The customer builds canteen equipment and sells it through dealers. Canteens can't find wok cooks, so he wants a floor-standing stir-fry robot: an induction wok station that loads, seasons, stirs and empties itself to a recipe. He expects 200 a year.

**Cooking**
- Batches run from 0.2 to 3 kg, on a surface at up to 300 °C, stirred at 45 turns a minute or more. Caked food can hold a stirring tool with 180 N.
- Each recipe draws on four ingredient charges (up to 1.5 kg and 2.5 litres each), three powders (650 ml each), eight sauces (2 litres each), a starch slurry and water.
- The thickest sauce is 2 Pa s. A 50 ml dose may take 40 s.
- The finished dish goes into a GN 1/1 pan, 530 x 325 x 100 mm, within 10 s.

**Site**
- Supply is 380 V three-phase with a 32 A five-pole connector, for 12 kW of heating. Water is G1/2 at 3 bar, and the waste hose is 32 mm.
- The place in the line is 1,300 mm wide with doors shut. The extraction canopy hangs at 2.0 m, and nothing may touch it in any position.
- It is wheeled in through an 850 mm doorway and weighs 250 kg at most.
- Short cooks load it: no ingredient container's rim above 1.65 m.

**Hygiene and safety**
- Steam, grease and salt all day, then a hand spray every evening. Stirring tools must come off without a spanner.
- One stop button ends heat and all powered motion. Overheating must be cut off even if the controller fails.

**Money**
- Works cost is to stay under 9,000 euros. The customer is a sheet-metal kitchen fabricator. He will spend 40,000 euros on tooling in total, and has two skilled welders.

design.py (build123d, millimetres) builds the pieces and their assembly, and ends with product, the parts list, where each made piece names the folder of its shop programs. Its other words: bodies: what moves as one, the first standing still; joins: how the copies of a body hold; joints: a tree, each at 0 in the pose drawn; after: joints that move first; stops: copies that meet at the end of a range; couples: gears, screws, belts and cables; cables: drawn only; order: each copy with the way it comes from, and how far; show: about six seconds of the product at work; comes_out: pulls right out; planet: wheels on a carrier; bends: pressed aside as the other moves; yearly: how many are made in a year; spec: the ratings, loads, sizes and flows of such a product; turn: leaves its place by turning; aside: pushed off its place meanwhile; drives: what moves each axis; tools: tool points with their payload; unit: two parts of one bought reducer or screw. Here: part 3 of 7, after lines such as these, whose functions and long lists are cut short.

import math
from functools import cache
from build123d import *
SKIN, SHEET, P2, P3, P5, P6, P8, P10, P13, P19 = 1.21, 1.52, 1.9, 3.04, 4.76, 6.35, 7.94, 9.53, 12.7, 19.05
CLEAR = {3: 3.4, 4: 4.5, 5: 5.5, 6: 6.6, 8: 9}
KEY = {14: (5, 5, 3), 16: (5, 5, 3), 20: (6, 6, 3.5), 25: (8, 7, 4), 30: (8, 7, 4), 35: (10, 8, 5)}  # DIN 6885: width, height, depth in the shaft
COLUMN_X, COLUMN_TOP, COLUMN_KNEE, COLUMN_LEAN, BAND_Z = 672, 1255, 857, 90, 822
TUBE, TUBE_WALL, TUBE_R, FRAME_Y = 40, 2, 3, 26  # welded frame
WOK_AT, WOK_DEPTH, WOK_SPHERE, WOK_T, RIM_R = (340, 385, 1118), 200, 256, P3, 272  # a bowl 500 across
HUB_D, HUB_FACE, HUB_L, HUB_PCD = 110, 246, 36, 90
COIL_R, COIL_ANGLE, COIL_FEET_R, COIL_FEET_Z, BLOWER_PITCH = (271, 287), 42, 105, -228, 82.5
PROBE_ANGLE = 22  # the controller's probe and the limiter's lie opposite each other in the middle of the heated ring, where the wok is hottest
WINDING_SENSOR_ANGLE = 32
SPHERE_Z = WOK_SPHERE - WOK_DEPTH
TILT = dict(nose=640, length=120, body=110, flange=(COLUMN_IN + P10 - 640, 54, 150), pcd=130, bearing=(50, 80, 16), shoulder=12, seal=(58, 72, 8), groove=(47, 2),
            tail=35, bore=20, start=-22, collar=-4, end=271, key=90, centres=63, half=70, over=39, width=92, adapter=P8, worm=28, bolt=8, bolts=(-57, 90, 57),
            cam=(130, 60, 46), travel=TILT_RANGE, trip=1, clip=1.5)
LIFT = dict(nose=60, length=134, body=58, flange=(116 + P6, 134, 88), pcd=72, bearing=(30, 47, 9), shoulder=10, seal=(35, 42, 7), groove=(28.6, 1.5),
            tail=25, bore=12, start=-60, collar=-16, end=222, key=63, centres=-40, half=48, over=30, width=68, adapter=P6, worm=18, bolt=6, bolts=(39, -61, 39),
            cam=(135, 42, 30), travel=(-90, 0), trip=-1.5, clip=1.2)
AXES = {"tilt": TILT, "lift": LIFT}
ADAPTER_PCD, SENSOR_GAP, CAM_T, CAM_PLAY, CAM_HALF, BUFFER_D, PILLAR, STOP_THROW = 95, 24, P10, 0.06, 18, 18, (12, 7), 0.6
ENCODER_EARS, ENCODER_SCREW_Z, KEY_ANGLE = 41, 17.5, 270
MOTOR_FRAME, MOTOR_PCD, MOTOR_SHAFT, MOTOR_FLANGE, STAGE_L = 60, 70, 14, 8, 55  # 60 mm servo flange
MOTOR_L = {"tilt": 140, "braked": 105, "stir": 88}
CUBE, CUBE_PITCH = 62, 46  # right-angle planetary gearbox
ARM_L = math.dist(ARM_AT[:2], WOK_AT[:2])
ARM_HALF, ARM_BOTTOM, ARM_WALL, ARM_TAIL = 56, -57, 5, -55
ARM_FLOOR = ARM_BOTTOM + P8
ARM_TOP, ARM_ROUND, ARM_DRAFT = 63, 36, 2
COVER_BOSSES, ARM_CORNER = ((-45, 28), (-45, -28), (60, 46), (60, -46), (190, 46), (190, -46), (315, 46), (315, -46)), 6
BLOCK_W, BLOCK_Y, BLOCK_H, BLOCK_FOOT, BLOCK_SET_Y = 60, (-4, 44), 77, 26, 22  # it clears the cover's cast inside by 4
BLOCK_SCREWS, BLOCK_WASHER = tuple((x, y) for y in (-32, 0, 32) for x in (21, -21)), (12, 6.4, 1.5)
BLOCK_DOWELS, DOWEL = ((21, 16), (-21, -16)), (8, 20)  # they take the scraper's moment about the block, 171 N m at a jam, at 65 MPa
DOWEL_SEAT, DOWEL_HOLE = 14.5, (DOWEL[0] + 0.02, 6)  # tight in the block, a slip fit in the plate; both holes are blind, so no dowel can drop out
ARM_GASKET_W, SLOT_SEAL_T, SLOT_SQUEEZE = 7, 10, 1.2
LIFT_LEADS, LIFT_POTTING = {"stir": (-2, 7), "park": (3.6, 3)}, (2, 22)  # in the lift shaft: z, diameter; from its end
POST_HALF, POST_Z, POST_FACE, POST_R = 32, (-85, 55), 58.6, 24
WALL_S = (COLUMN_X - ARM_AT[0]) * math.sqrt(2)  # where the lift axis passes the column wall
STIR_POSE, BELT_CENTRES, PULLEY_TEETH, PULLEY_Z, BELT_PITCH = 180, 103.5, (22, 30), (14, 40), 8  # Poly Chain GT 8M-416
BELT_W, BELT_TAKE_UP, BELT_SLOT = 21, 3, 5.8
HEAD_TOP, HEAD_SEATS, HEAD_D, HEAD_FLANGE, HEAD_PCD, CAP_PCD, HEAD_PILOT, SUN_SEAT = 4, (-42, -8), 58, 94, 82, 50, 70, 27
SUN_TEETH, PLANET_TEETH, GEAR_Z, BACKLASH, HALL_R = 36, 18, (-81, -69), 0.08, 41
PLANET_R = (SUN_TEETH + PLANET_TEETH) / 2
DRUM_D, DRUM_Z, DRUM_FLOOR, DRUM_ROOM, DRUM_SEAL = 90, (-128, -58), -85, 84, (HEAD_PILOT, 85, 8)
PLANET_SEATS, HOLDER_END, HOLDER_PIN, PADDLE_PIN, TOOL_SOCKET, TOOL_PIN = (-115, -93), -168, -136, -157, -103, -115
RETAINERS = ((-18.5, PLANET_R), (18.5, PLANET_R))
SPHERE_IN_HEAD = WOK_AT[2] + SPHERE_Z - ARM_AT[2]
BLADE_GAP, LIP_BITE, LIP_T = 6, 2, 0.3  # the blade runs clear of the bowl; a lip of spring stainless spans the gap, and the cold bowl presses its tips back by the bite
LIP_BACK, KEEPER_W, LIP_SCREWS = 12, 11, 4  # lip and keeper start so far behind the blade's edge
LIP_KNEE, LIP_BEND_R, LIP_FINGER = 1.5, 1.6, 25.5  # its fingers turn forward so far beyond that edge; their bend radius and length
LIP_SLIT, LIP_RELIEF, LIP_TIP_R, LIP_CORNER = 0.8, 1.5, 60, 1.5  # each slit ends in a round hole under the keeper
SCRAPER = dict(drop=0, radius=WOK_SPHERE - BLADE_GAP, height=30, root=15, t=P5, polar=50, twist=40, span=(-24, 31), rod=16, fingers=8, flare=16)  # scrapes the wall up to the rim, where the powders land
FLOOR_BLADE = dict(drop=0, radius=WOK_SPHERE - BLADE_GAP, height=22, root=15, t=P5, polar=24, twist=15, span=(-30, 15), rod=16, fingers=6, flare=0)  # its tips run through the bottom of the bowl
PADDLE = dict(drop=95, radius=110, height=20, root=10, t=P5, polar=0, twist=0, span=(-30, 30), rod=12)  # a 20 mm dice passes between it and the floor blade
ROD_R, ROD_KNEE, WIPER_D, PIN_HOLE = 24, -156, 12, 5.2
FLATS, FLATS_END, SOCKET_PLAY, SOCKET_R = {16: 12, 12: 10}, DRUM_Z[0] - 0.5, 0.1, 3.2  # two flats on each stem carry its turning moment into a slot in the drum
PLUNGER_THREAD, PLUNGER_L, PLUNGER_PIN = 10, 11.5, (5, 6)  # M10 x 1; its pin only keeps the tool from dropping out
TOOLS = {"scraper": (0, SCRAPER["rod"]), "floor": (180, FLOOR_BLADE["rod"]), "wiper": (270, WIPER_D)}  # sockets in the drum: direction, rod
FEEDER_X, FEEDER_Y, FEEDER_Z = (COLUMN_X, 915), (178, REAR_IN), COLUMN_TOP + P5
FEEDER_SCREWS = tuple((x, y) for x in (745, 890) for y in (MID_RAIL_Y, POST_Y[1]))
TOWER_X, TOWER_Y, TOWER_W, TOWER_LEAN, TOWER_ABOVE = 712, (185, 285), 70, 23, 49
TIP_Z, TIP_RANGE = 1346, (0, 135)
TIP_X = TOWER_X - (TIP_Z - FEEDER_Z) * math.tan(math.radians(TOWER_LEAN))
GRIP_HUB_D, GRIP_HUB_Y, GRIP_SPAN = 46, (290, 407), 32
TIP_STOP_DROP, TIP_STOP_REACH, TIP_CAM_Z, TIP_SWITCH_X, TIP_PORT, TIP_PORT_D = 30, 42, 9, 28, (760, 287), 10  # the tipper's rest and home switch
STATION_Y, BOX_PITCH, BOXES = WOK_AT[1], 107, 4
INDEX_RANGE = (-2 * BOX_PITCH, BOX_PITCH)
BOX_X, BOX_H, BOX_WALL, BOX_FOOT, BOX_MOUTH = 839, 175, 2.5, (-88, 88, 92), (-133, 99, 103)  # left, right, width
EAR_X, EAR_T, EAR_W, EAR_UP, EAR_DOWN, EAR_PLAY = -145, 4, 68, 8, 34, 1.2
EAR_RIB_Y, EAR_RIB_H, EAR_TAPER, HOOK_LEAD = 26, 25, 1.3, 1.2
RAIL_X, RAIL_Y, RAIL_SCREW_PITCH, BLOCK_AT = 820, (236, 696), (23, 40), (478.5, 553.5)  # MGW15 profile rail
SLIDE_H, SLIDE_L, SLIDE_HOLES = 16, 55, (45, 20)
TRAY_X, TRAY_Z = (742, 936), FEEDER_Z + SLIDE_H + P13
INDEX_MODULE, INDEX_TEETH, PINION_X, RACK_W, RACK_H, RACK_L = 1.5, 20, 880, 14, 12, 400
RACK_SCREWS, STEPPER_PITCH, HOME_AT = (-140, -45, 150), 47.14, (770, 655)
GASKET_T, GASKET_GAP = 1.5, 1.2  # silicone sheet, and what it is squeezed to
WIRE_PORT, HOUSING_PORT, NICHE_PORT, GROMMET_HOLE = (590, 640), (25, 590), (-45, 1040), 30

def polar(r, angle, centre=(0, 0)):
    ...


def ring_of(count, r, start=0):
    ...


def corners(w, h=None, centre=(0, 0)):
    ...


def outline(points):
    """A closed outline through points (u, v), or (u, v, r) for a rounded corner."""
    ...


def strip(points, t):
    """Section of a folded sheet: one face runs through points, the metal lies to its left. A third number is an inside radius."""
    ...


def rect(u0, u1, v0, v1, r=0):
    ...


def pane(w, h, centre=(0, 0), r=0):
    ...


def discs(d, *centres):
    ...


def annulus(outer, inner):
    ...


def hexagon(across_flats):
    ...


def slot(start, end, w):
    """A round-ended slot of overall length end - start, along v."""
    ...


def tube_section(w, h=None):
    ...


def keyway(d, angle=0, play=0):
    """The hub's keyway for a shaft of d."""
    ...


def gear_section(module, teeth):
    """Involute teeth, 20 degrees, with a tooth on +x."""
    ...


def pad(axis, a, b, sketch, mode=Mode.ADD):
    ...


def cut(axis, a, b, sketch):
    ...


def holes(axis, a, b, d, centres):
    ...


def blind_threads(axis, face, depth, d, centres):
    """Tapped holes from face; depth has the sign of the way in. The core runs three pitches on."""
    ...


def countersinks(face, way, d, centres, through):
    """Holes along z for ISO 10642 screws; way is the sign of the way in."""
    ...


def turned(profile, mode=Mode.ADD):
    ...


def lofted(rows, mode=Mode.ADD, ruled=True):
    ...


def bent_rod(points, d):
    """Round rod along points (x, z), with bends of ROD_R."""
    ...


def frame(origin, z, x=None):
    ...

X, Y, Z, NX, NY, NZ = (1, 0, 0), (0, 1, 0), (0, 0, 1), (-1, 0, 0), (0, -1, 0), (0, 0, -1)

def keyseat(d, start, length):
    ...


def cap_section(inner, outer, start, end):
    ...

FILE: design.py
PROBE_AXES = [Pos(0, 0, SPHERE_Z) * Rot(0, angle, 0) for angle in (PROBE_ANGLE, -PROBE_ANGLE)]  # from the bowl's centre, along -z
WINDING_AXIS = Pos(0, 0, SPHERE_Z) * Rot(0, 0, 45) * Rot(0, -WINDING_SENSOR_ANGLE, 0)


def probe_plane(axis, r):
    return Plane(axis * Pos(0, 0, -r))


def make_coil():
    """Litz winding on a dished former, with ferrite bars, four feet, a boss for each probe and a cap over the winding's own sensor."""
    with BuildPart() as part:
        revolve(cap_section(*COIL_R, 1, COIL_ANGLE), Axis.Z)
        for k in range(8):
            extrude(Rot(0, 0, 22.5 + 45 * k) * cap_section(COIL_R[1] - 2, COIL_R[1] + 6, 10, COIL_ANGLE - 3), 8, both=True)
        pad("z", COIL_FEET_Z, COIL_FEET_Z + 26, discs(16, *ring_of(4, COIL_FEET_R, 45)))
        holes("z", COIL_FEET_Z, COIL_FEET_Z + 16, 6, ring_of(4, COIL_FEET_R, 45))
        extrude(probe_plane(WINDING_AXIS, COIL_R[1] + 4) * discs(16), 6)
        for axis in PROBE_AXES:
            extrude(probe_plane(axis, COIL_R[1] + 2) * discs(26), COIL_R[1] - COIL_R[0] + 1)
            extrude(probe_plane(axis, COIL_R[1] + 2) * discs(12), 30, mode=Mode.SUBTRACT)
    return part.part


def make_insulation():
    with BuildPart() as part:
        revolve(cap_section(WOK_SPHERE + WOK_T + 0.5, COIL_R[0], 1, COIL_ANGLE), Axis.Z)
        for axis in PROBE_AXES:
            extrude(probe_plane(axis, COIL_R[1]) * discs(18), 40, mode=Mode.SUBTRACT)
    return part.part


def make_probe():
    """Its sprung tip bears on the underside of the wok."""
    seat = WOK_SPHERE + WOK_T - COIL_R[1] - 2
    with BuildPart() as part:
        turned([(0, 0), (4, 0, 1), (4, -13), (6, -13), (6, seat), (0, seat)])
        pad("z", seat - 8, seat, hexagon(19))
        pad("z", seat - 24, seat - 8, discs(12))
    return part.part


@cache
def make_fan(size, depth, pitch, inserts):
    """With brass inserts or plain holes in its corners; the impeller is drawn fixed"""
    with BuildPart() as part:
        pad("z", 0, depth, pane(size, size, r=6))
        cut("z", 0, depth, annulus(size - 5, 0.36 * size))
        for k in range(7):
            pad("z", 3, depth - 3, Rot(0, 0, 360 * k / 7) * outline([(0.16 * size, -1), (size / 2 - 2, 6), (size / 2 - 2.3, 8), (0.16 * size, 1)]))
        holes("z", 0, 14 if inserts else depth, 4 if inserts else CLEAR[4], corners(pitch))
    return part.part


# ---- Tilt and lift: cartridge, shaft, worm gearbox and sensors


def stations(axis):
    """Along the cartridge: the gearbox's two faces, the cam and the sensor plate."""
    a = AXES[axis]
    front = a["length"] + a["adapter"]
    return dict(front=front, back=front + a["width"], cam=front + a["width"] + 1, plate=front + a["width"] + SENSOR_GAP)


def cartridge_profile(axis):
    a = AXES[axis]
    (start, end, flange), r, seat, seal = a["flange"], a["body"] / 2, a["bearing"][1] / 2, a["seal"][1] / 2
    rear = [(flange / 2, end, 0.5), (r, end), (r, a["length"], 0.5)] if end < a["length"] else [(flange / 2, end, 0.5)]
    return [(seal, 0, 0.7), (r, 0, 1), (r, start), (flange / 2, start, 0.5), *rear, (seat, a["length"], 0.7), (seat, a["shoulder"]), (seal, a["shoulder"])]


def make_tilt_cartridge():
    with BuildPart() as part:
        turned(cartridge_profile("tilt"))
        holes("z", *TILT["flange"][:2], CLEAR[8], ring_of(6, TILT["pcd"] / 2, 30))
        blind_threads("z", TILT["length"], -14, 6, ring_of(6, ADAPTER_PCD / 2))
    return part.part


def make_lift_cartridge():
    with BuildPart() as part:
        turned(cartridge_profile("lift"))
        holes("z", *LIFT["flange"][:2], CLEAR[6], ring_of(4, LIFT["pcd"] / 2, 45))
    return part.part


def spacer_size(axis):
    a = AXES[axis]
    return a["bearing"][1] - 0.2, a["seal"][1], a["length"] - a["shoulder"] - 2 * a["bearing"][2]


def tail_groove(axis):
    return {35: 33, 25: 23.9}[AXES[axis]["tail"]]  # DIN 471


def shaft_profile(axis):
    a, at = AXES[axis], stations(axis)
    r, tail, collar, bore = a["bearing"][0] / 2, a["tail"] / 2, a["seal"][0] / 2, a["bore"] / 2
    groove = lambda outer, d, z, w: [(outer, z), (d / 2, z), (d / 2, z + w + 0.1), (outer, z + w + 0.1)]
    return [(bore, a["start"], 1), (r - 0.01, a["start"], 0.7), (r - 0.01, a["collar"]), (collar, a["collar"], 0.5), (collar, a["shoulder"], 0.7), (r, a["shoulder"]),
            *groove(r, a["groove"][0], a["length"], a["groove"][1]), (r, at["front"] - 1, 0.7), (tail - 0.01, at["front"] - 1),
            *groove(tail - 0.01, tail_groove(axis), at["cam"] + CAM_T, a["clip"]), (tail - 0.01, a["end"], 0.7), (bore, a["end"], 1)]


def key_start(axis):
    """The square-ended key runs through the worm wheel and the whole cam."""
    return stations(axis)["cam"] + CAM_T - 0.2 - AXES[axis]["key"]


def tail_seat(axis):
    """Its round ends lie beyond the key's."""
    a = AXES[axis]
    w = KEY[a["tail"]][0]
    return a["tail"], key_start(axis) - w / 2, a["key"] + w


ARM_KEY = (LIFT["start"] + 6, 32)


def make_tilt_shaft():
    with BuildPart() as part:
        turned(shaft_profile("tilt"))
        keyseat(*tail_seat("tilt"))
    return part.part


def make_lift_shaft():
    with BuildPart() as part:
        turned(shaft_profile("lift"))
        keyseat(*tail_seat("lift"))
        keyseat(LIFT["bearing"][0], *ARM_KEY)
    return part.part


FLANGE_T = TILT["collar"] - TILT["start"] - 4
FLANGE_PROFILE = [(25.02, 0, 0.5), (HUB_D / 2, 0, 1), (HUB_D / 2, FLANGE_T, 1), (25.02, FLANGE_T, 0.7)]


def make_tilt_flange():
    with BuildPart() as part:
        turned(FLANGE_PROFILE)
        holes("z", 0, FLANGE_T, 8, ring_of(6, HUB_PCD / 2))
    return part.part


def case_outline(axis):
    a = AXES[axis]
    far = a["centres"] + math.copysign(a["over"], a["centres"])
    return rect(*sorted((far, -math.copysign(a["half"], far))), -a["half"], a["half"], 8)


def case_holes(axis):
    near, far, y = AXES[axis]["bolts"]
    return [(x, side * y) for x in (near, far) for side in (-1, 1)]


def case_pins(axis):
    """The lift gearbox's upper holes lie close under the deck, and take dowels."""
    return case_holes(axis)[::2] if axis == "lift" else []


def case_bolts(axis):
    return [at for at in case_holes(axis) if at not in case_pins(axis)]


def cam_edges(axis, beyond):
    """Where the cam's leading edge stands, so many degrees beyond each end of the travel."""
    a = AXES[axis]
    return [a["cam"][0] + end + side * (CAM_HALF + more) for end, side, more in zip(a["travel"], (-1, 1), beyond)]


def spacer_places(axis):
    """The first two carry the buffers, two degrees beyond each end of the travel; the lowered arm's cam bears on its stop."""
    r = AXES[axis]["cam"][1]
    touching = math.degrees(math.asin(BUFFER_D / 2 / r))
    ends = [polar(r, angle) for angle in cam_edges(axis, (touching + 2, touching + (0 if axis == "lift" else 2)))]
    return ends if axis == "lift" else [*ends, (r, 0)]


def make_down_stop():
    """An eccentric: turned before its screw is tightened, it raises or lowers the tools by 5 mm, and so sets how hard their lips bear on the wok."""
    with BuildPart() as part:
        pad("z", 0, SENSOR_GAP, discs(BUFFER_D, (-STOP_THROW, 0)))
        holes("z", 0, SENSOR_GAP, 6.1, [(0, 0)])
    return part.part


def adapter_screws(axis):
    return ring_of(6, ADAPTER_PCD / 2) if axis == "tilt" else ring_of(4, LIFT["pcd"] / 2, 45)


def make_adapter(axis):
    """Shuts the bearings in and carries the gearbox."""
    a, t = AXES[axis], AXES[axis]["adapter"]
    with BuildPart() as part:
        pad("z", 0, t, case_outline(axis))
        holes("z", 0, t, a["seal"][1], [(0, 0)])
        holes("z", 0, t, a["bolt"], case_holes(axis))
        countersinks(t, -1, 6, adapter_screws(axis), t)
    return part.part


def motor_holes():
    return ring_of(4, MOTOR_PCD / 2, 45)


def input_stage(start, x, z):
    """A planetary stage along y, ending in a 60 mm motor flange."""
    end = start + STAGE_L
    pad("y", start, end, discs(MOTOR_FRAME - 2, (x, z)))
    pad("y", end - 12, end, pane(MOTOR_FRAME, MOTOR_FRAME, (x, z), 4))
    holes("y", end - 3.5, end, 50.05, [(x, z)])
    holes("y", end - 40, end, 27, [(x, z)])
    holes("y", end - 12, end, 5, [(x + u, z + v) for u, v in motor_holes()])


def input_coupling(start, x, z, key_angle):
    end = start + STAGE_L
    pad("y", end - 39.9, end - 5, discs(26, (x, z)))
    holes("y", end - 32, end - 5, MOTOR_SHAFT, [(x, z)])
    cut("y", end - 32, end - 5, Pos(x, z) * keyway(MOTOR_SHAFT, key_angle))


def wheel_size(axis):
    a = AXES[axis]
    return 2 * abs(a["centres"]) - a["worm"] - 1, a["tail"] + 14, a["width"] / 2


def make_worm_case(axis):
    a, (wheel, hub, middle) = AXES[axis], wheel_size(axis)
    with BuildPart() as part:
        pad("z", 0, a["width"], case_outline(axis))
        for z in (14, a["width"] - 26):
            for side in (-1, 1):
                cut("z", z, z + 12, rect(-a["half"] + 22, a["half"] - 22, side * (a["half"] - 8), side * a["half"]))
        input_stage(a["half"], a["centres"], middle)
        holes("z", 0, a["width"], hub + 0.1, [(0, 0)])
        holes("z", middle - 14.1, middle + 14.1, wheel + 2, [(0, 0)])
        holes("y", -30, 30, a["worm"] + 2, [(a["centres"], middle)])
        holes("y", 8 - a["half"], a["half"] + STAGE_L, 12.1, [(a["centres"], middle)])
        for at in case_holes(axis):
            holes("z", 0, a["width"], a["bolt"] + 0.05 if at in case_pins(axis) else CLEAR[a["bolt"]], [at])
        holes("z", a["width"] - 12, a["width"], 6, spacer_places(axis))
    return part.part


def make_worm_wheel(axis):
    a, (wheel, hub, middle) = AXES[axis], wheel_size(axis)
    with BuildPart() as part:
        pad("z", -1, a["width"] + 1, discs(hub))
        pad("z", middle - 14, middle + 14, discs(wheel))
        holes("z", -1, a["width"] + 1, a["tail"], [(0, 0)])
        cut("z", -1, a["width"] + 1, keyway(a["tail"], KEY_ANGLE))
    return part.part


def make_worm(axis):
    a, at = AXES[axis], (AXES[axis]["centres"], AXES[axis]["width"] / 2)
    with BuildPart() as part:
        pad("y", 8.1 - a["half"], a["half"] + 20, discs(12, at))
        pad("y", -29.9, 29.9, discs(a["worm"], at))
        input_coupling(a["half"], *at, 90)
    return part.part


@cache
def make_motor(kind):
    length, h = MOTOR_L[kind], MOTOR_FRAME / 2
    with BuildPart() as part:
        pad("z", -length, 0, pane(MOTOR_FRAME, MOTOR_FRAME, r=4))
        pad("z", 0, 3, discs(50))
        for x, y in corners(2 * h - 10):
            cut("z", -length, -MOTOR_FLANGE, pane(11, 11, (x, y), 3))
        pad("z", 8 - length, 30 - length, rect(h - 1, h + 10, -10, 10, 2))  # socket
        holes("z", -MOTOR_FLANGE, 0, CLEAR[5], motor_holes())
        holes("z", 20 - length, 3, MOTOR_SHAFT + 0.1, [(0, 0)])
        holes("z", 40 - length, -18, 31, [(0, 0)])
    return part.part


@cache
def make_rotor(kind):
    length, r, (w, h, depth) = MOTOR_L[kind], MOTOR_SHAFT / 2, KEY[MOTOR_SHAFT]
    with BuildPart() as part:
        turned([(0, 20.1 - length), (r, 20.1 - length), (r, 40.1 - length), (15, 40.1 - length), (15, -18.1), (r, -18.1), (r, 30, 0.5), (0, 30)])
        pad("x", r - depth, r - depth + h, slot(8, 28, w))
    return part.part


def make_cam_blank(axis):
    """The keyway will lie on +x."""
    a = AXES[axis]
    direction, r = a["cam"][0] - KEY_ANGLE, a["cam"][1] + 3
    with BuildPart() as part:
        with BuildSketch():
            Circle(a["tail"] / 2 + 10)
            with BuildLine():
                rim = CenterArc((0, 0), r, direction - CAM_HALF, 2 * CAM_HALF)
                Polyline(rim @ 0, (0, 0), rim @ 1)
            make_face()
        extrude(amount=CAM_T)
        holes("z", 0, CAM_T, a["tail"] - 0.8, [(0, 0)])
    return part.part


def make_cam(axis):
    with BuildPart() as part:
        add(make_cam_blank(axis))
        holes("z", 0, CAM_T, AXES[axis]["tail"] + CAM_PLAY, [(0, 0)])
        cut("z", 0, CAM_T, keyway(AXES[axis]["tail"]))
    return part.part


def switch_places(axis):
    return [polar(AXES[axis]["cam"][2], angle) for angle in cam_edges(axis, 2 * [AXES[axis]["trip"]])]


def make_sensor_plate(axis):
    a = AXES[axis]
    with BuildPart() as part:
        pad("z", 0, P3, annulus(2 * a["cam"][1] + 16, max(a["tail"] + 4, GROMMET_HOLE)))
        holes("z", 0, P3, CLEAR[6], spacer_places(axis))
        holes("z", 0, P3, 8, switch_places(axis))
        if axis == "tilt":
            holes("z", 0, P3, 3, ring_of(2, ENCODER_EARS))
    return part.part


@cache
def make_proximity_switch(length):
    """M8 x 1 barrel; its face is at z = 0."""
    with BuildPart() as part:
        turned([(0, 0), (4, 0, 0.3), (4, length), (3, length), (3, length + 6), (0, length + 6)])
    return part.part


def make_encoder():
    with BuildPart() as part:
        pad("z", 0, 14, discs(70))
        pad("z", 0, 3, pane(2 * ENCODER_EARS + 9, 12, r=5))
        holes("z", 0, 14, 45.1, [(0, 0)])
        holes("z", 4, 10, 60, [(0, 0)])
        holes("z", 0, 3, CLEAR[3], ring_of(2, ENCODER_EARS))
    return part.part


def make_encoder_ring():
    r = TILT["tail"] / 2 - 0.01
    with BuildPart() as part:
        turned([(r, 1), (22.5, 1), (22.5, 4.1), (29, 4.1), (29, 9.9), (22.5, 9.9), (22.5, 21), (r, 21)])
        holes("x", 0, 23, 3, [(0, ENCODER_SCREW_Z)])
    return part.part


def make_cube_case():
    """Right-angle planetary gearbox: output along z, motor on +y."""
    h = CUBE / 2
    with BuildPart() as part:
        pad("z", -CUBE, 0, pane(CUBE, CUBE, r=5))
        input_stage(h, 0, -h)
        holes("z", 6 - CUBE, 0, 17.1, [(0, 0)])
        cut("z", -50, -12, rect(-18, 18, -18, 20, 3))
        holes("y", 0, h + STAGE_L, 12.1, [(0, -h)])
        holes("z", -12, 0, 5, corners(CUBE_PITCH))
        holes("z", -CUBE, 12 - CUBE, 5, corners(CUBE_PITCH))
    return part.part


def make_cube_output():
    w, h, depth = KEY[MOTOR_SHAFT]
    r = MOTOR_SHAFT / 2
    with BuildPart() as part:
        turned([(0, 6.1 - CUBE), (8.5, 6.1 - CUBE), (8.5, -21), (11, -21), (17, -15), (17, -12.1), (8.5, -12.1), (8.5, 1), (r, 1), (r, 27, 0.5), (0, 27)])
        pad("x", r - depth, r - depth + h, slot(3, 25, w))
        holes("z", 14, 27, 5, [(0, 0)])
    return part.part


def make_cube_input(key_angle):
    h = CUBE / 2
    with BuildPart() as part:
        revolve(Plane.XY.offset(-h) * outline([(0, 12), (9.5, 12), (15, 17.5), (15, 19.9), (6, 19.9), (6, h + 20), (0, h + 20)]), Axis((0, 0, -h), Y))
        input_coupling(h, 0, -h, key_angle)
    return part.part


# ---- Arm


def cover_section(wall):
    """Half the cross section, (across, z): a drafted flank and a round shoulder."""
    flank = ARM_HALF - wall
    crown = flank - (ARM_TOP - wall - ARM_FLOOR) * math.tan(math.radians(ARM_DRAFT))
    return [(0, ARM_FLOOR), (flank, ARM_FLOOR), (crown, ARM_TOP - wall, ARM_ROUND - wall), (0, ARM_TOP - wall)]


def cover_body(wall):
    """The domed head, the straight beam and the tail, which is rounded about the pivot."""
    half = cover_section(wall)
    tail = ARM_TAIL + wall
    lean = (ARM_TOP - wall - ARM_FLOOR) * math.tan(math.radians(ARM_DRAFT))
    with BuildPart() as body:
        pad("x", tail, ARM_L, outline([*half[1:3], *((-p[0], *p[1:]) for p in half[2:0:-1])]))
        pad("y", -ARM_HALF, ARM_HALF, outline([(tail, ARM_FLOOR), (ARM_L, ARM_FLOOR), (ARM_L, ARM_TOP + 1 - wall), (tail + lean, ARM_TOP + 1 - wall, 54 - wall)]), Mode.INTERSECT)
        pad("z", ARM_FLOOR, ARM_TOP, outline([(tail, wall - ARM_HALF, ARM_CORNER), (ARM_L, wall - ARM_HALF), (ARM_L, ARM_HALF - wall), (tail, ARM_HALF - wall, ARM_CORNER)]), Mode.INTERSECT)
        revolve(Plane.YZ.offset(ARM_L) * outline(half), Axis((ARM_L, 0, 0), NZ), 180)
    return body.part


def cover_room():
    """The hollow, less a lug for each screw that runs out into the wall."""
    with BuildPart() as room:
        add(cover_body(ARM_WALL))
        for x, y in COVER_BOSSES:
            facing = Pos(x, y) * Rot(0, 0, 180 if x < 0 else math.copysign(90, y))
            lofted([(ARM_FLOOR + z, facing * rect(front, 24, -half, half, 5)) for z, front, half in ((0, -6, 6), (18, -6.5, 6.5), (42, 7, 7))], Mode.SUBTRACT)
    return room.part


COVER_RIM = ARM_FLOOR + GASKET_GAP


def shaft_slot(grow=0, foot=ARM_FLOOR):
    half, top = 28 + grow, 26 + grow
    return [(-half, foot), (half, foot), (half - 2, top, 20 + grow), (2 - half, top, 20 + grow)]


def make_arm_cover():
    """A polished casting, open below, with a slot that passes over the lift shaft and its seal."""
    with BuildPart() as part:
        add(cover_body(0))
        add(cover_room(), mode=Mode.SUBTRACT)
        cut("y", ARM_HALF - 14, ARM_HALF + 1, outline(shaft_slot()))
        cut("z", ARM_FLOOR, COVER_RIM, arm_outline(-1))
        blind_threads("z", COVER_RIM, 10, 4, COVER_BOSSES)
    return part.part


def arm_outline(inset=0):
    half, tail, nose, corner = ARM_HALF - inset, ARM_TAIL + inset, ARM_L + ARM_HALF - inset, max(ARM_CORNER - inset, 2)
    return outline([(tail, -half, corner), (nose, -half, half), (nose, half, half), (tail, half, corner)])


def make_arm_gasket():
    """Between cover and plate."""
    with BuildPart() as part:
        pad("z", 0, GASKET_T, arm_outline())
        cut("z", 0, GASKET_T, arm_outline(ARM_GASKET_W))
        pad("z", 0, GASKET_T, discs(13, *COVER_BOSSES))
        holes("z", 0, GASKET_T, CLEAR[4], COVER_BOSSES)
    return part.part


def make_slot_seal():
    """Sits tight on the lift shaft's collar, which turns with it; the cover's slot wedges down over it."""
    with BuildPart() as part:
        pad("y", BLOCK_Y[1], BLOCK_Y[1] + SLOT_SEAL_T, outline(shaft_slot(SLOT_SQUEEZE, COVER_RIM)))
        holes("y", BLOCK_Y[1], BLOCK_Y[1] + SLOT_SEAL_T, LIFT["seal"][0] - 0.6, [(0, 0)])
    return part.part


def make_arm_lead_seal():
    """Cast into the lift shaft round the two leads, it shuts the arm off from the column."""
    with BuildPart() as part:
        pad("y", *LIFT_POTTING, discs(LIFT["bore"] - 0.04))
        for z, d in LIFT_LEADS.values():
            holes("y", *LIFT_POTTING, d, [(0, z)])
    return part.part


GEARBOX_X = ARM_L - BELT_CENTRES

def make_arm_plate():
    with BuildPart() as part:
        pad("z", ARM_BOTTOM, ARM_FLOOR, arm_outline())
        holes("z", ARM_BOTTOM, ARM_FLOOR, HEAD_PILOT + 0.3, [(ARM_L, 0)])
        holes("z", ARM_BOTTOM, ARM_FLOOR, 5, [(ARM_L + x, y) for x, y in ring_of(4, HEAD_PCD / 2, 45)])
        holes("z", ARM_BOTTOM, ARM_FLOOR, CLEAR[8], [(0, BLOCK_SET_Y)])
        for at in corners(CUBE_PITCH, centre=(GEARBOX_X, 0)):  # the gearbox slides to tension the belt
            cut("z", ARM_BOTTOM, ARM_FLOOR, pane(BELT_SLOT + 2 * BELT_TAKE_UP, BELT_SLOT, at, BELT_SLOT / 2))
        holes("z", ARM_BOTTOM, ARM_FLOOR, CLEAR[6], BLOCK_SCREWS)
        holes("z", ARM_FLOOR - DOWEL_HOLE[1], ARM_FLOOR, DOWEL_HOLE[0], BLOCK_DOWELS)
        countersinks(ARM_BOTTOM, 1, 4, COVER_BOSSES, P8)
    return part.part


def make_pivot_block():
    """A boss for the lift shaft on a wider foot; the leads leave the shaft over the foot."""
    d, (front, back) = LIFT["bearing"][0], BLOCK_Y
    with BuildPart() as part:
        pad("y", front, back, rect(-BLOCK_W / 2, BLOCK_W / 2, ARM_FLOOR, ARM_FLOOR + BLOCK_H))
        pad("y", -back, front, rect(-BLOCK_W / 2, BLOCK_W / 2, ARM_FLOOR, ARM_FLOOR + BLOCK_FOOT))
        holes("y", front, back, d, [(0, 0)])
        cut("y", front, back, keyway(d, 90))
        blind_threads("z", ARM_FLOOR, 18, 6, BLOCK_SCREWS)
        holes("z", ARM_FLOOR, ARM_FLOOR + DOWEL_SEAT, DOWEL[0], BLOCK_DOWELS)
        holes("z", ARM_FLOOR, 0, 8, [(0, BLOCK_SET_Y)])
    return part.part


def post_end(x):
    """Where a plane of the post meets the column wall."""
    return WALL_S + x


def make_post_cheek():
    inner = POST_HALF - SKIN
    with BuildPart() as part:
        pad("x", -inner, inner, strip([(post_end(inner), POST_Z[1]), (POST_FACE, POST_Z[1], POST_R - SKIN), (POST_FACE, POST_Z[0]), (post_end(inner), POST_Z[0])], SKIN))
        cut("z", POST_Z[0], POST_Z[1], outline([(-POST_HALF, post_end(-POST_HALF)), (POST_HALF, post_end(POST_HALF)), (-POST_HALF, post_end(POST_HALF))]))
        holes("y", POST_FACE, POST_FACE + SKIN, LIFT["seal"][0] + 3, [(0, 0)])
    return part.part


def make_post_side(x):
    with BuildPart() as part:
        pad("x", x, x + SKIN, outline([(POST_FACE, POST_Z[0], 3), (post_end(x), POST_Z[0]), (post_end(x), POST_Z[1]), (POST_FACE, POST_Z[1], POST_R)]))
    return part.part


# ---- Stirring head

SUN_FIT = 0.05  # on a knurled seat
HEAD_PROFILE = [(10.5, GEAR_Z[0]), ((SUN_SEAT + SUN_FIT) / 2, GEAR_Z[0], 0.5), ((SUN_SEAT + SUN_FIT) / 2, GEAR_Z[1]), (16, GEAR_Z[1]), (16, GEAR_Z[1] + 2), (HEAD_PILOT / 2, GEAR_Z[1] + 2, 1),
                (HEAD_PILOT / 2, ARM_FLOOR), (HEAD_FLANGE / 2, ARM_FLOOR, 0.5), (HEAD_FLANGE / 2, ARM_FLOOR + 7, 0.5), (HEAD_D / 2, ARM_FLOOR + 7), (HEAD_D / 2, HEAD_TOP, 0.5),
                (21, HEAD_TOP, 0.5), (21, HEAD_SEATS[0]), (18, HEAD_SEATS[0]), (18, HEAD_SEATS[0] - 5), (10.5, HEAD_SEATS[0] - 5)]
SPINDLE_END, SPINDLE_CLIP = DRUM_Z[0] + 1, (19, 1.2)  # DIN 471
SPINDLE_SPACER, PLANET_SPACER = (41.8, 36, HEAD_SEATS[1] - HEAD_SEATS[0] - 12), (27.8, 24, PLANET_SEATS[1] - PLANET_SEATS[0] - 8)
SPINDLE_PROFILE = [(0, SPINDLE_END), (7.99, SPINDLE_END, 0.5), (7.99, DRUM_FLOOR), (10, DRUM_FLOOR, 0.5), (10, HEAD_SEATS[0] - 4), (12.5, HEAD_SEATS[0] - 4, 0.3), (12.5, HEAD_SEATS[0], 0.3),
                   (10.005, HEAD_SEATS[0]), (10.005, HEAD_TOP), (SPINDLE_CLIP[0] / 2, HEAD_TOP), (SPINDLE_CLIP[0] / 2, HEAD_TOP + SPINDLE_CLIP[1] + 0.1), (10.005, HEAD_TOP + SPINDLE_CLIP[1] + 0.1),
                   (10.005, PULLEY_Z[0] - 2), (9.99, PULLEY_Z[0] - 2), (9.99, PULLEY_Z[1], 0.5), (0, PULLEY_Z[1])]
SPINDLE_KEYS = ((16, DRUM_Z[0] + 6, 32), (20, PULLEY_Z[0] + 2, 20))
SUN_PROFILE = [(SUN_SEAT / 2, GEAR_Z[0], 0.3), (SUN_TEETH / 2 + 1, GEAR_Z[0]), (SUN_TEETH / 2 + 1, GEAR_Z[1]), (SUN_SEAT / 2, GEAR_Z[1], 0.3)]
PLANET_END, PLANET_JOURNAL = HOLDER_PIN - 7, 12.01  # m5
PLANET_BORE = 27.985  # N7
PLANET_PROFILE = [(0, PLANET_END), (PLANET_JOURNAL / 2, PLANET_END, 0.5), (PLANET_JOURNAL / 2, DRUM_FLOOR), (7.5, DRUM_FLOOR), (7.5, GEAR_Z[0]), (PLANET_TEETH / 2 + 1, GEAR_Z[0]), (PLANET_TEETH / 2 + 1, GEAR_Z[1]), (0, GEAR_Z[1])]
DRUM_PROFILE = [(8, DRUM_Z[0], 0.3), (DRUM_D / 2, DRUM_Z[0], 2), (DRUM_D / 2, DRUM_Z[1], 0.5), (DRUM_SEAL[1] / 2, DRUM_Z[1], 0.5), (DRUM_SEAL[1] / 2, DRUM_Z[1] - DRUM_SEAL[2]),
                (DRUM_ROOM / 2, DRUM_Z[1] - DRUM_SEAL[2]), (DRUM_ROOM / 2, DRUM_FLOOR), (8, DRUM_FLOOR, 0.3)]
HOLDER_BORE = 12.03
HOLDER_PROFILE = [(HOLDER_BORE / 2, HOLDER_END), (11, HOLDER_END, 1), (11, DRUM_Z[0] - 1, 0.5), (8, DRUM_Z[0] - 1), (8, PLANET_SEATS[0], 0.7), (HOLDER_BORE / 2, PLANET_SEATS[0], 0.3)]
PLANET_SEAL = (16, 24, 7)


def make_head_housing():
    with BuildPart() as part:
        turned(HEAD_PROFILE)
        holes("z", ARM_FLOOR, ARM_FLOOR + 7, CLEAR[5], ring_of(4, HEAD_PCD / 2, 45))
        blind_threads("z", HEAD_TOP, -8, 4, ring_of(3, CAP_PCD / 2))
    return part.part


def make_bearing_cap():
    with BuildPart() as part:
        pad("z", 0, P3, annulus(HEAD_D + 4, 36))
        pad("z", 0, P3, rect(-48, -25, -8, 8, 3))  # carries the Hall sensor
        holes("z", 0, P3, CLEAR[4], ring_of(3, CAP_PCD / 2))
        holes("z", 0, P3, 3, [(-HALL_R, 0)])
    return part.part


def make_hall_sensor():
    with BuildPart() as part:
        pad("z", 0, 5, rect(-5, 18, -5, 5, 1))
        holes("z", 0, 5, CLEAR[3], [(0, 0)])
    return part.part


def make_spindle():
    with BuildPart() as part:
        turned(SPINDLE_PROFILE)
        for d, start, length in SPINDLE_KEYS:
            keyseat(d, start, length)
        blind_threads("z", SPINDLE_END, 14, 6, [(0, 0)])
    return part.part


def make_sun():
    with BuildPart() as part:
        turned(SUN_PROFILE)
        pad("z", *GEAR_Z, gear_section(1, SUN_TEETH), Mode.INTERSECT)
    return part.part


def make_planet():
    with BuildPart() as part:
        turned(PLANET_PROFILE)
        cut("z", *GEAR_Z, discs(PLANET_TEETH + 4) - gear_section(1, PLANET_TEETH))
        holes("x", -7, 7, 4.2, [(0, HOLDER_PIN)])
    return part.part


def tool_pin_place(angle):
    return Rot(0, 0, angle) * frame((DRUM_D / 2, 0, TOOL_PIN), X)


def socket_size(angle, rod):
    """Along x and y; the flats face the drum's axis."""
    size = FLATS[rod] + SOCKET_PLAY, rod + SOCKET_PLAY
    return size if angle % 180 == 0 else size[::-1]


def make_drum():
    """Planet carrier and gear case, sealed at its rim and filled with food-grade grease. The key lies on +x, the planet on +y."""
    planet = [(0, PLANET_R)]
    with BuildPart() as part:
        turned(DRUM_PROFILE)
        cut("z", DRUM_Z[0], DRUM_FLOOR, keyway(16))
        holes("z", PLANET_SEATS[0], DRUM_FLOOR, PLANET_BORE, planet)
        holes("z", DRUM_Z[0], DRUM_FLOOR, PLANET_SEAL[1], planet)
        blind_threads("z", DRUM_FLOOR, -9, 4, RETAINERS)
        for angle, rod in TOOLS.values():
            cut("z", DRUM_Z[0], TOOL_SOCKET, pane(*socket_size(angle, rod), polar(PLANET_R, angle), SOCKET_R))
            extrude(Plane(tool_pin_place(angle)) * discs(PLUNGER_THREAD), PLANET_R - DRUM_D / 2, mode=Mode.SUBTRACT)
    return part.part


def make_plunger():
    """Index plunger: its knob pulls the sprung pin back, and nothing comes loose. Knob and pin are drawn fixed"""
    r, (d, reach) = PLUNGER_THREAD / 2, PLUNGER_PIN
    with BuildPart() as part:
        turned([(0, -PLUNGER_L - reach), (d / 2, -PLUNGER_L - reach, 0.5), (d / 2, -PLUNGER_L), (r, -PLUNGER_L, 0.6), (r, 0), (0, 0)])
        pad("z", 0, 5, hexagon(12))
        turned([(0, 5), (5, 5), (5, 13), (10.5, 17), (10.5, 22, 1.5), (0, 22)])
    return part.part


def make_tool_holder():
    with BuildPart() as part:
        turned(HOLDER_PROFILE)
        holes("x", -11, 11, 4, [(0, HOLDER_PIN)])
        holes("x", -11, 11, PIN_HOLE, [(0, PADDLE_PIN)])
    return part.part


def blade_point(blade, r):
    """On the line from the blade's centre of curvature through its middle, (x, z)."""
    return polar(r, blade["polar"] - 90, (0, SPHERE_IN_HEAD - blade["drop"]))


def blade_root(blade):
    return blade["radius"] - blade["root"]


SCRAPER_KNEE = (SPHERE_IN_HEAD - ROD_KNEE) / math.cos(math.radians(SCRAPER["polar"]))
SCRAPER_PATH, FLOOR_PATH = (((PLANET_R, TOOL_SOCKET), (PLANET_R, ROD_KNEE), blade_point(blade, knee), blade_point(blade, blade_root(blade)))
                            for blade, knee in ((SCRAPER, SCRAPER_KNEE), (FLOOR_BLADE, 172)))
PADDLE_STEM = (blade_point(PADDLE, blade_root(PADDLE))[1], PLANET_END - 1)


def make_stem(path, d):
    """With two flats for its socket, and a hole across them for the plunger."""
    with BuildPart() as part:
        bent_rod(path, d)
        for side in (-1, 1):
            cut("z", FLATS_END, TOOL_SOCKET, rect(PLANET_R + side * FLATS[d] / 2, PLANET_R + side * d, -d, d))
        holes("x", PLANET_R - d, PLANET_R + d, PIN_HOLE, [(0, TOOL_PIN)])
    return part.part


def make_paddle_stem():
    with BuildPart() as part:
        pad("z", *PADDLE_STEM, discs(PADDLE["rod"]))
        holes("x", -PADDLE["rod"], PADDLE["rod"], 5, [(0, PADDLE_PIN)])
    return part.part


def make_blade(blade):
    """A crescent about the origin, notched on +x for its stem."""
    r, h, t, (start, end) = blade["radius"], blade["height"], blade["t"], blade["span"]
    with BuildPart() as part:
        with BuildSketch(Plane.XY.offset(-t / 2)):
            with BuildLine():
                edge = ThreePointArc(polar(r, start), (r, 0), polar(r, end))
                back = ThreePointArc(polar(r - 0.6 * h, start), (r - h, 0), polar(r - 0.6 * h, end))
                Line(edge @ 0, back @ 0)
                Line(edge @ 1, back @ 1)
            make_face()
        extrude(amount=t)
        cut("z", -t, t, rect(r - 2 * h, blade_root(blade), -blade["rod"] / 2 - 0.05, blade["rod"] / 2 + 0.05))
        if blade is not PADDLE:
            holes("z", -t, t, 4, lip_screw_places(blade))
    return part.part


def lip_screw_places(blade):
    start, end = blade["span"][0] + 2, blade["span"][1] - 2
    return [polar(blade["radius"] - LIP_BACK + KEEPER_W / 2, start + (end - start) * k / (LIP_SCREWS - 1)) for k in range(LIP_SCREWS)]


def blade_strip(blade, width, t):
    """A curved strip along the blade's edge, with holes for the lip's screws."""
    back, (start, end) = blade["radius"] - LIP_BACK, blade["span"]
    with BuildPart() as part:
        revolve(Plane.XZ.rotated((0, 0, start)) * rect(back, back + width, 0, t), Axis.Z, end - start)
        holes("z", 0, t, CLEAR[4], lip_screw_places(blade))
    return part.part


def lip_angle(blade, bite=0):
    """The bend of a finger whose tip lies so far past the bowl's face."""
    knee = Vector(blade["radius"] + LIP_KNEE, blade["t"] / 2)
    spread = ((WOK_SPHERE + bite) ** 2 - knee.length ** 2 - LIP_FINGER ** 2) / (2 * knee.length * LIP_FINGER)
    return math.degrees(math.acos(spread) + math.atan2(knee.Y, knee.X))


def lip_finger(blade, root, pitch, flare):
    """It runs out along +x from the lip's root and turns up; its round tip lies on the bowl from corner to corner."""
    knee, angle = blade["radius"] + LIP_KNEE, lip_angle(blade)
    half, tip_half = (r * math.sin(math.radians(pitch / 2)) - LIP_SLIT / 2 for r in (root, polar(LIP_FINGER, angle, (knee, 0))[0]))
    straight = (LIP_BEND_R + LIP_T) * math.tan(math.radians(angle / 2)) + 1
    with BuildSketch() as leg:
        add(outline([(straight, -half), (LIP_FINGER, -tip_half - flare), (LIP_FINGER, tip_half), (straight, half)]))
        add(discs(2 * LIP_TIP_R, (LIP_FINGER - LIP_TIP_R, 0)), mode=Mode.INTERSECT)
        fillet(leg.vertices().filter_by_position(Axis.X, LIP_FINGER / 2, LIP_FINGER - LIP_T), LIP_CORNER)
    with BuildPart() as part:
        pad("y", -half, half, strip([(root - LIP_RELIEF, 0), (knee, 0, LIP_BEND_R), polar(straight, angle, (knee, 0))], LIP_T))
        extrude(Pos(knee, 0) * Rot(0, -angle, 0) * leg.sketch, LIP_T)
    return part.part


def make_lip(blade):
    """A comb of spring fingers that lie low on the bowl and go ahead of the blade, like a spatula. Drawn as it sits; free, its tips stand further out by the bite."""
    (start, end), count = blade["span"], blade["fingers"]
    pitch, width = (end - start) / count, KEEPER_W - 1
    root = blade["radius"] - LIP_BACK + width
    with BuildPart() as part:
        add(blade_strip(blade, width, LIP_T))
        for k in range(count):
            add(Rot(0, 0, start + (k + 0.5) * pitch) * lip_finger(blade, root, pitch, 0 if k else blade["flare"]))
        holes("z", 0, LIP_T, LIP_RELIEF, [polar(root, start + k * pitch) for k in range(count + 1)])
    return part.part


def make_keeper(blade):
    return blade_strip(blade, KEEPER_W, P2)


PARK_AT = (27, 0)


def pulley_radius(teeth):
    return teeth * BELT_PITCH / math.pi / 2 - 0.8


def make_pulley(teeth, bore):
    """Poly Chain GT 8M, keyed on +x, with a set screw on -x."""
    r, h = pulley_radius(teeth), PULLEY_Z[1] - PULLEY_Z[0]
    with BuildPart() as part:
        pad("z", 0, h, annulus(2 * r, bore))
        holes("z", 1.5, h - 1.5, 5, ring_of(teeth, r - 1, 180 / teeth))
        cut("z", 0, h, keyway(bore))
        if bore == MOTOR_SHAFT:
            for z in (0, h - 1):
                pad("z", z, z + 1, annulus(2 * r + 5, 2 * r - 2))
        else:
            holes("x", -r, 0, 5, [(0, h / 2)])
            holes("z", 0, 3, 6.05, [PARK_AT])
    return part.part


def make_belt():
    """Its teeth lie in the pulleys' grooves and are left out"""
    small, large = (pulley_radius(teeth) for teeth in PULLEY_TEETH)
    wrap = math.degrees(math.acos((large - small) / BELT_CENTRES))
    with BuildPart() as part:
        with BuildSketch():
            for grow, mode in ((2.2, Mode.ADD), (0, Mode.SUBTRACT)):
                with BuildLine():
                    big = CenterArc((0, 0), large + grow, wrap - 180, 360 - 2 * wrap)
                    little = CenterArc((-BELT_CENTRES, 0), small + grow, 180 - wrap, 2 * wrap)
                    Line(big @ 1, little @ 0)
                    Line(little @ 1, big @ 0)
                make_face(mode=mode)
        extrude(amount=BELT_W)
    return part.part


# ---- Box feeder


def rail_screw_places(x=RAIL_X):
    across, pitch = RAIL_SCREW_PITCH
    return [(x + side * across / 2, y) for y in range(RAIL_Y[1] - pitch // 2, RAIL_Y[0] + pitch // 4, -pitch) for side in (-1, 1)]


def index_stop_places():
    return [(RAIL_X + 26, y + end + side * (SLIDE_L / 2 + 3.5)) for y, end, side in zip(BLOCK_AT, INDEX_RANGE, (-1, 1))]


def make_feeder_plate():
    with BuildPart() as part:
        pad("z", COLUMN_TOP, FEEDER_Z, outline([(FEEDER_X[0], FEEDER_Y[0], 3), (TOWER_X + 62, FEEDER_Y[0], 8), (TOWER_X + 62, RAIL_Y[0] - 12, 8), (FEEDER_X[1], RAIL_Y[0] - 12, 8),
                                                (FEEDER_X[1], FEEDER_Y[1], 8), (TOWER_X + 18, FEEDER_Y[1], 8), (TOWER_X + 18, TOWER_Y[1] + 16, 8), (FEEDER_X[0], TOWER_Y[1] + 16, 3)]))
        cut("z", COLUMN_TOP, FEEDER_Z, rect(TOWER_X - 35, TOWER_X + 37, TOWER_Y[0] + 2, TOWER_Y[1] - 1.5, 2.5))
        holes("z", COLUMN_TOP, FEEDER_Z, CLEAR[4], FEEDER_SCREWS)
        holes("z", COLUMN_TOP, FEEDER_Z, 4, [*rail_screw_places(), *index_stop_places()])
        holes("z", COLUMN_TOP, FEEDER_Z, 38.4, [(PINION_X, STATION_Y)])
        holes("z", COLUMN_TOP, FEEDER_Z, CLEAR[4], corners(STEPPER_PITCH, centre=(PINION_X, STATION_Y)))
        holes("z", COLUMN_TOP, FEEDER_Z, 8, [HOME_AT])
        holes("z", COLUMN_TOP, FEEDER_Z, TIP_PORT_D, [TIP_PORT])
    return part.part


TOWER_L = (TIP_Z - FEEDER_Z) / math.cos(math.radians(TOWER_LEAN))
TOWER_DEPTH = TOWER_Y[1] - TOWER_Y[0]


def make_tower():
    """A length of tube with a mitred foot; origin on the tipping axis."""
    run = TOWER_W * math.tan(math.radians(TOWER_LEAN))
    with BuildPart() as part:
        pad("z", -TOWER_L - run, TOWER_ABOVE, tube_section(TOWER_W, TOWER_DEPTH))
        cut("y", -TOWER_DEPTH, TOWER_DEPTH, outline([(-TOWER_W, run - TOWER_L), (TOWER_W, -run - TOWER_L), (TOWER_W, -2 * TOWER_L), (-TOWER_W, -2 * TOWER_L)]))
        holes("y", 0, TOWER_DEPTH, 25, [(0, 0)])
        holes("y", 0, TOWER_DEPTH, CLEAR[5], corners(CUBE_PITCH))
    return part.part


def make_tower_cap():
    with BuildPart() as part:
        pad("z", 0, P2, pane(TOWER_W, TOWER_DEPTH, r=TUBE_R))
    return part.part


GRIP_START, GRIP_FLOOR, GRIP_NECK = 1, 27.5, 24
GRIP_SHOULDER, GRIP_END = GRIP_HUB_Y[0] - TOWER_Y[1] + TUBE_WALL + 1, GRIP_HUB_Y[1] - TOWER_Y[1] + TUBE_WALL
GRIP_PROFILE = [(7.01, GRIP_START, 0.3), (GRIP_NECK / 2, GRIP_START), (GRIP_NECK / 2, GRIP_SHOULDER), (GRIP_HUB_D / 2, GRIP_SHOULDER, 1),
                (GRIP_HUB_D / 2, GRIP_END, 3), (12.5, GRIP_END, 0.5), (12.5, GRIP_FLOOR), (7.01, GRIP_FLOOR)]


def make_grip_hub():
    with BuildPart() as part:
        turned(GRIP_PROFILE)
        cut("z", 0, GRIP_FLOOR, keyway(MOTOR_SHAFT))
    return part.part


def make_grip_seal():
    """V-ring VA-25: it turns with the hub, and its lip bears on the tower round the hole."""
    r, back, lip = GRIP_NECK / 2 - 0.2, GRIP_SHOULDER, TUBE_WALL - 0.3
    with BuildPart() as part:
        turned([(r, back), (r, back - 4.7), (r + 3.6, lip), (r + 4.4, lip), (r + 4.4, lip + 1), (r + 1.2, back - 3.6), (r + 4, back - 3.6), (r + 4, back)])
    return part.part


def make_tip_cam():
    """Its foot lands on the tip stop, over the home switch, with the fingers in line with the ears."""
    r = GRIP_HUB_D / 2 + 6
    with BuildPart() as part:
        pad("z", TIP_CAM_Z, TIP_CAM_Z + P8, discs(2 * r))
        pad("z", TIP_CAM_Z, TIP_CAM_Z + P8, outline([(0, 0), polar(r, -30), (TIP_STOP_REACH, 14, 10), (TIP_STOP_REACH, TIP_STOP_DROP, 2), (14, TIP_STOP_DROP, 2)]))
        holes("z", TIP_CAM_Z, TIP_CAM_Z + P8, GRIP_HUB_D + 0.2, [(0, 0)])
    return part.part


TIP_SWITCH_AT = (TIP_SWITCH_X, TIP_CAM_Z + P8 / 2)


def make_tip_stop():
    """Stands out from the tower's back."""
    with BuildPart() as part:
        pad("y", TIP_STOP_DROP, TIP_STOP_DROP + P5, outline([(-10, TUBE_WALL), (TIP_STOP_REACH, TUBE_WALL, 2), (TIP_STOP_REACH, 23, 3), (10, 23, 3)]))
        holes("y", TIP_STOP_DROP, TIP_STOP_DROP + P5, 8, [TIP_SWITCH_AT])
    return part.part


def make_plug():
    with BuildPart() as part:
        turned([(0, -12), (12.6, -12, 1), (12.6, 0), (15, 0), (15, 2, 1), (0, 2)])
    return part.part


HOOK_H = 7


def ear_place():
    """The box's ear as seen from the tipping axis: its left face, its lower and its upper edge."""
    rim = TRAY_Z + P3 + BOX_H - TIP_Z
    return BOX_X + EAR_X - TIP_X, rim - EAR_DOWN, rim + EAR_UP


def make_finger_blank():
    """Hooks over the ear above and below; the ear slides through it."""
    x, low, high = ear_place()
    left, right, r = x - EAR_PLAY, x + EAR_T + EAR_PLAY, GRIP_HUB_D / 2 + 5
    with BuildPart() as part:
        pad("y", 0, P5, discs(2 * r))
        pad("y", 0, P5, outline([(-14, 10), (18, 10), (left, low - 24, 20), (right + 5, low - 12, 5), (right + 5, low + 6, 1), (right, low + 6), (right, low - EAR_PLAY), (left, low - EAR_PLAY),
                                 (left, high + EAR_PLAY), (right, high + EAR_PLAY), (right, high - 6), (right + 5, high - 6, 1), (right + 5, high + HOOK_H), (left - 16, high + HOOK_H), (left - 18, low, 40)]))
        holes("y", 0, P5, GRIP_HUB_D + 0.2, [(0, 0)])
    return part.part


def finger_slot():
    """The ends of the slot's centre line, (x, z), and half its width."""
    x, low, high = ear_place()
    half = EAR_T / 2 + EAR_PLAY
    return [(x + EAR_T / 2, z) for z in (low - EAR_PLAY + half, high + EAR_PLAY - half)], half


def make_finger():
    """The slot is chamfered on both faces, to lead the ear in."""
    ((x, low), (_, high)), half = finger_slot()
    with BuildPart() as part:
        add(make_finger_blank())
        for face, inward in ((0, 1), (P5, -1)):
            loft([Plane.XZ.offset(-face - inward * depth) * Pos(x, 0) * slot(low - r, high + r, 2 * r) for depth, r in ((0, half + HOOK_LEAD), (HOOK_LEAD + 0.5, half - 0.5))], ruled=True, mode=Mode.SUBTRACT)
    return part.part


def make_grip_bar():
    """Ties the two fingers together above the ear."""
    with BuildPart() as part:
        pad("z", 0, P5, rect(-17, EAR_T + 6, -GRIP_SPAN / 2 - 1, GRIP_SPAN / 2 + 1, 2))
    return part.part
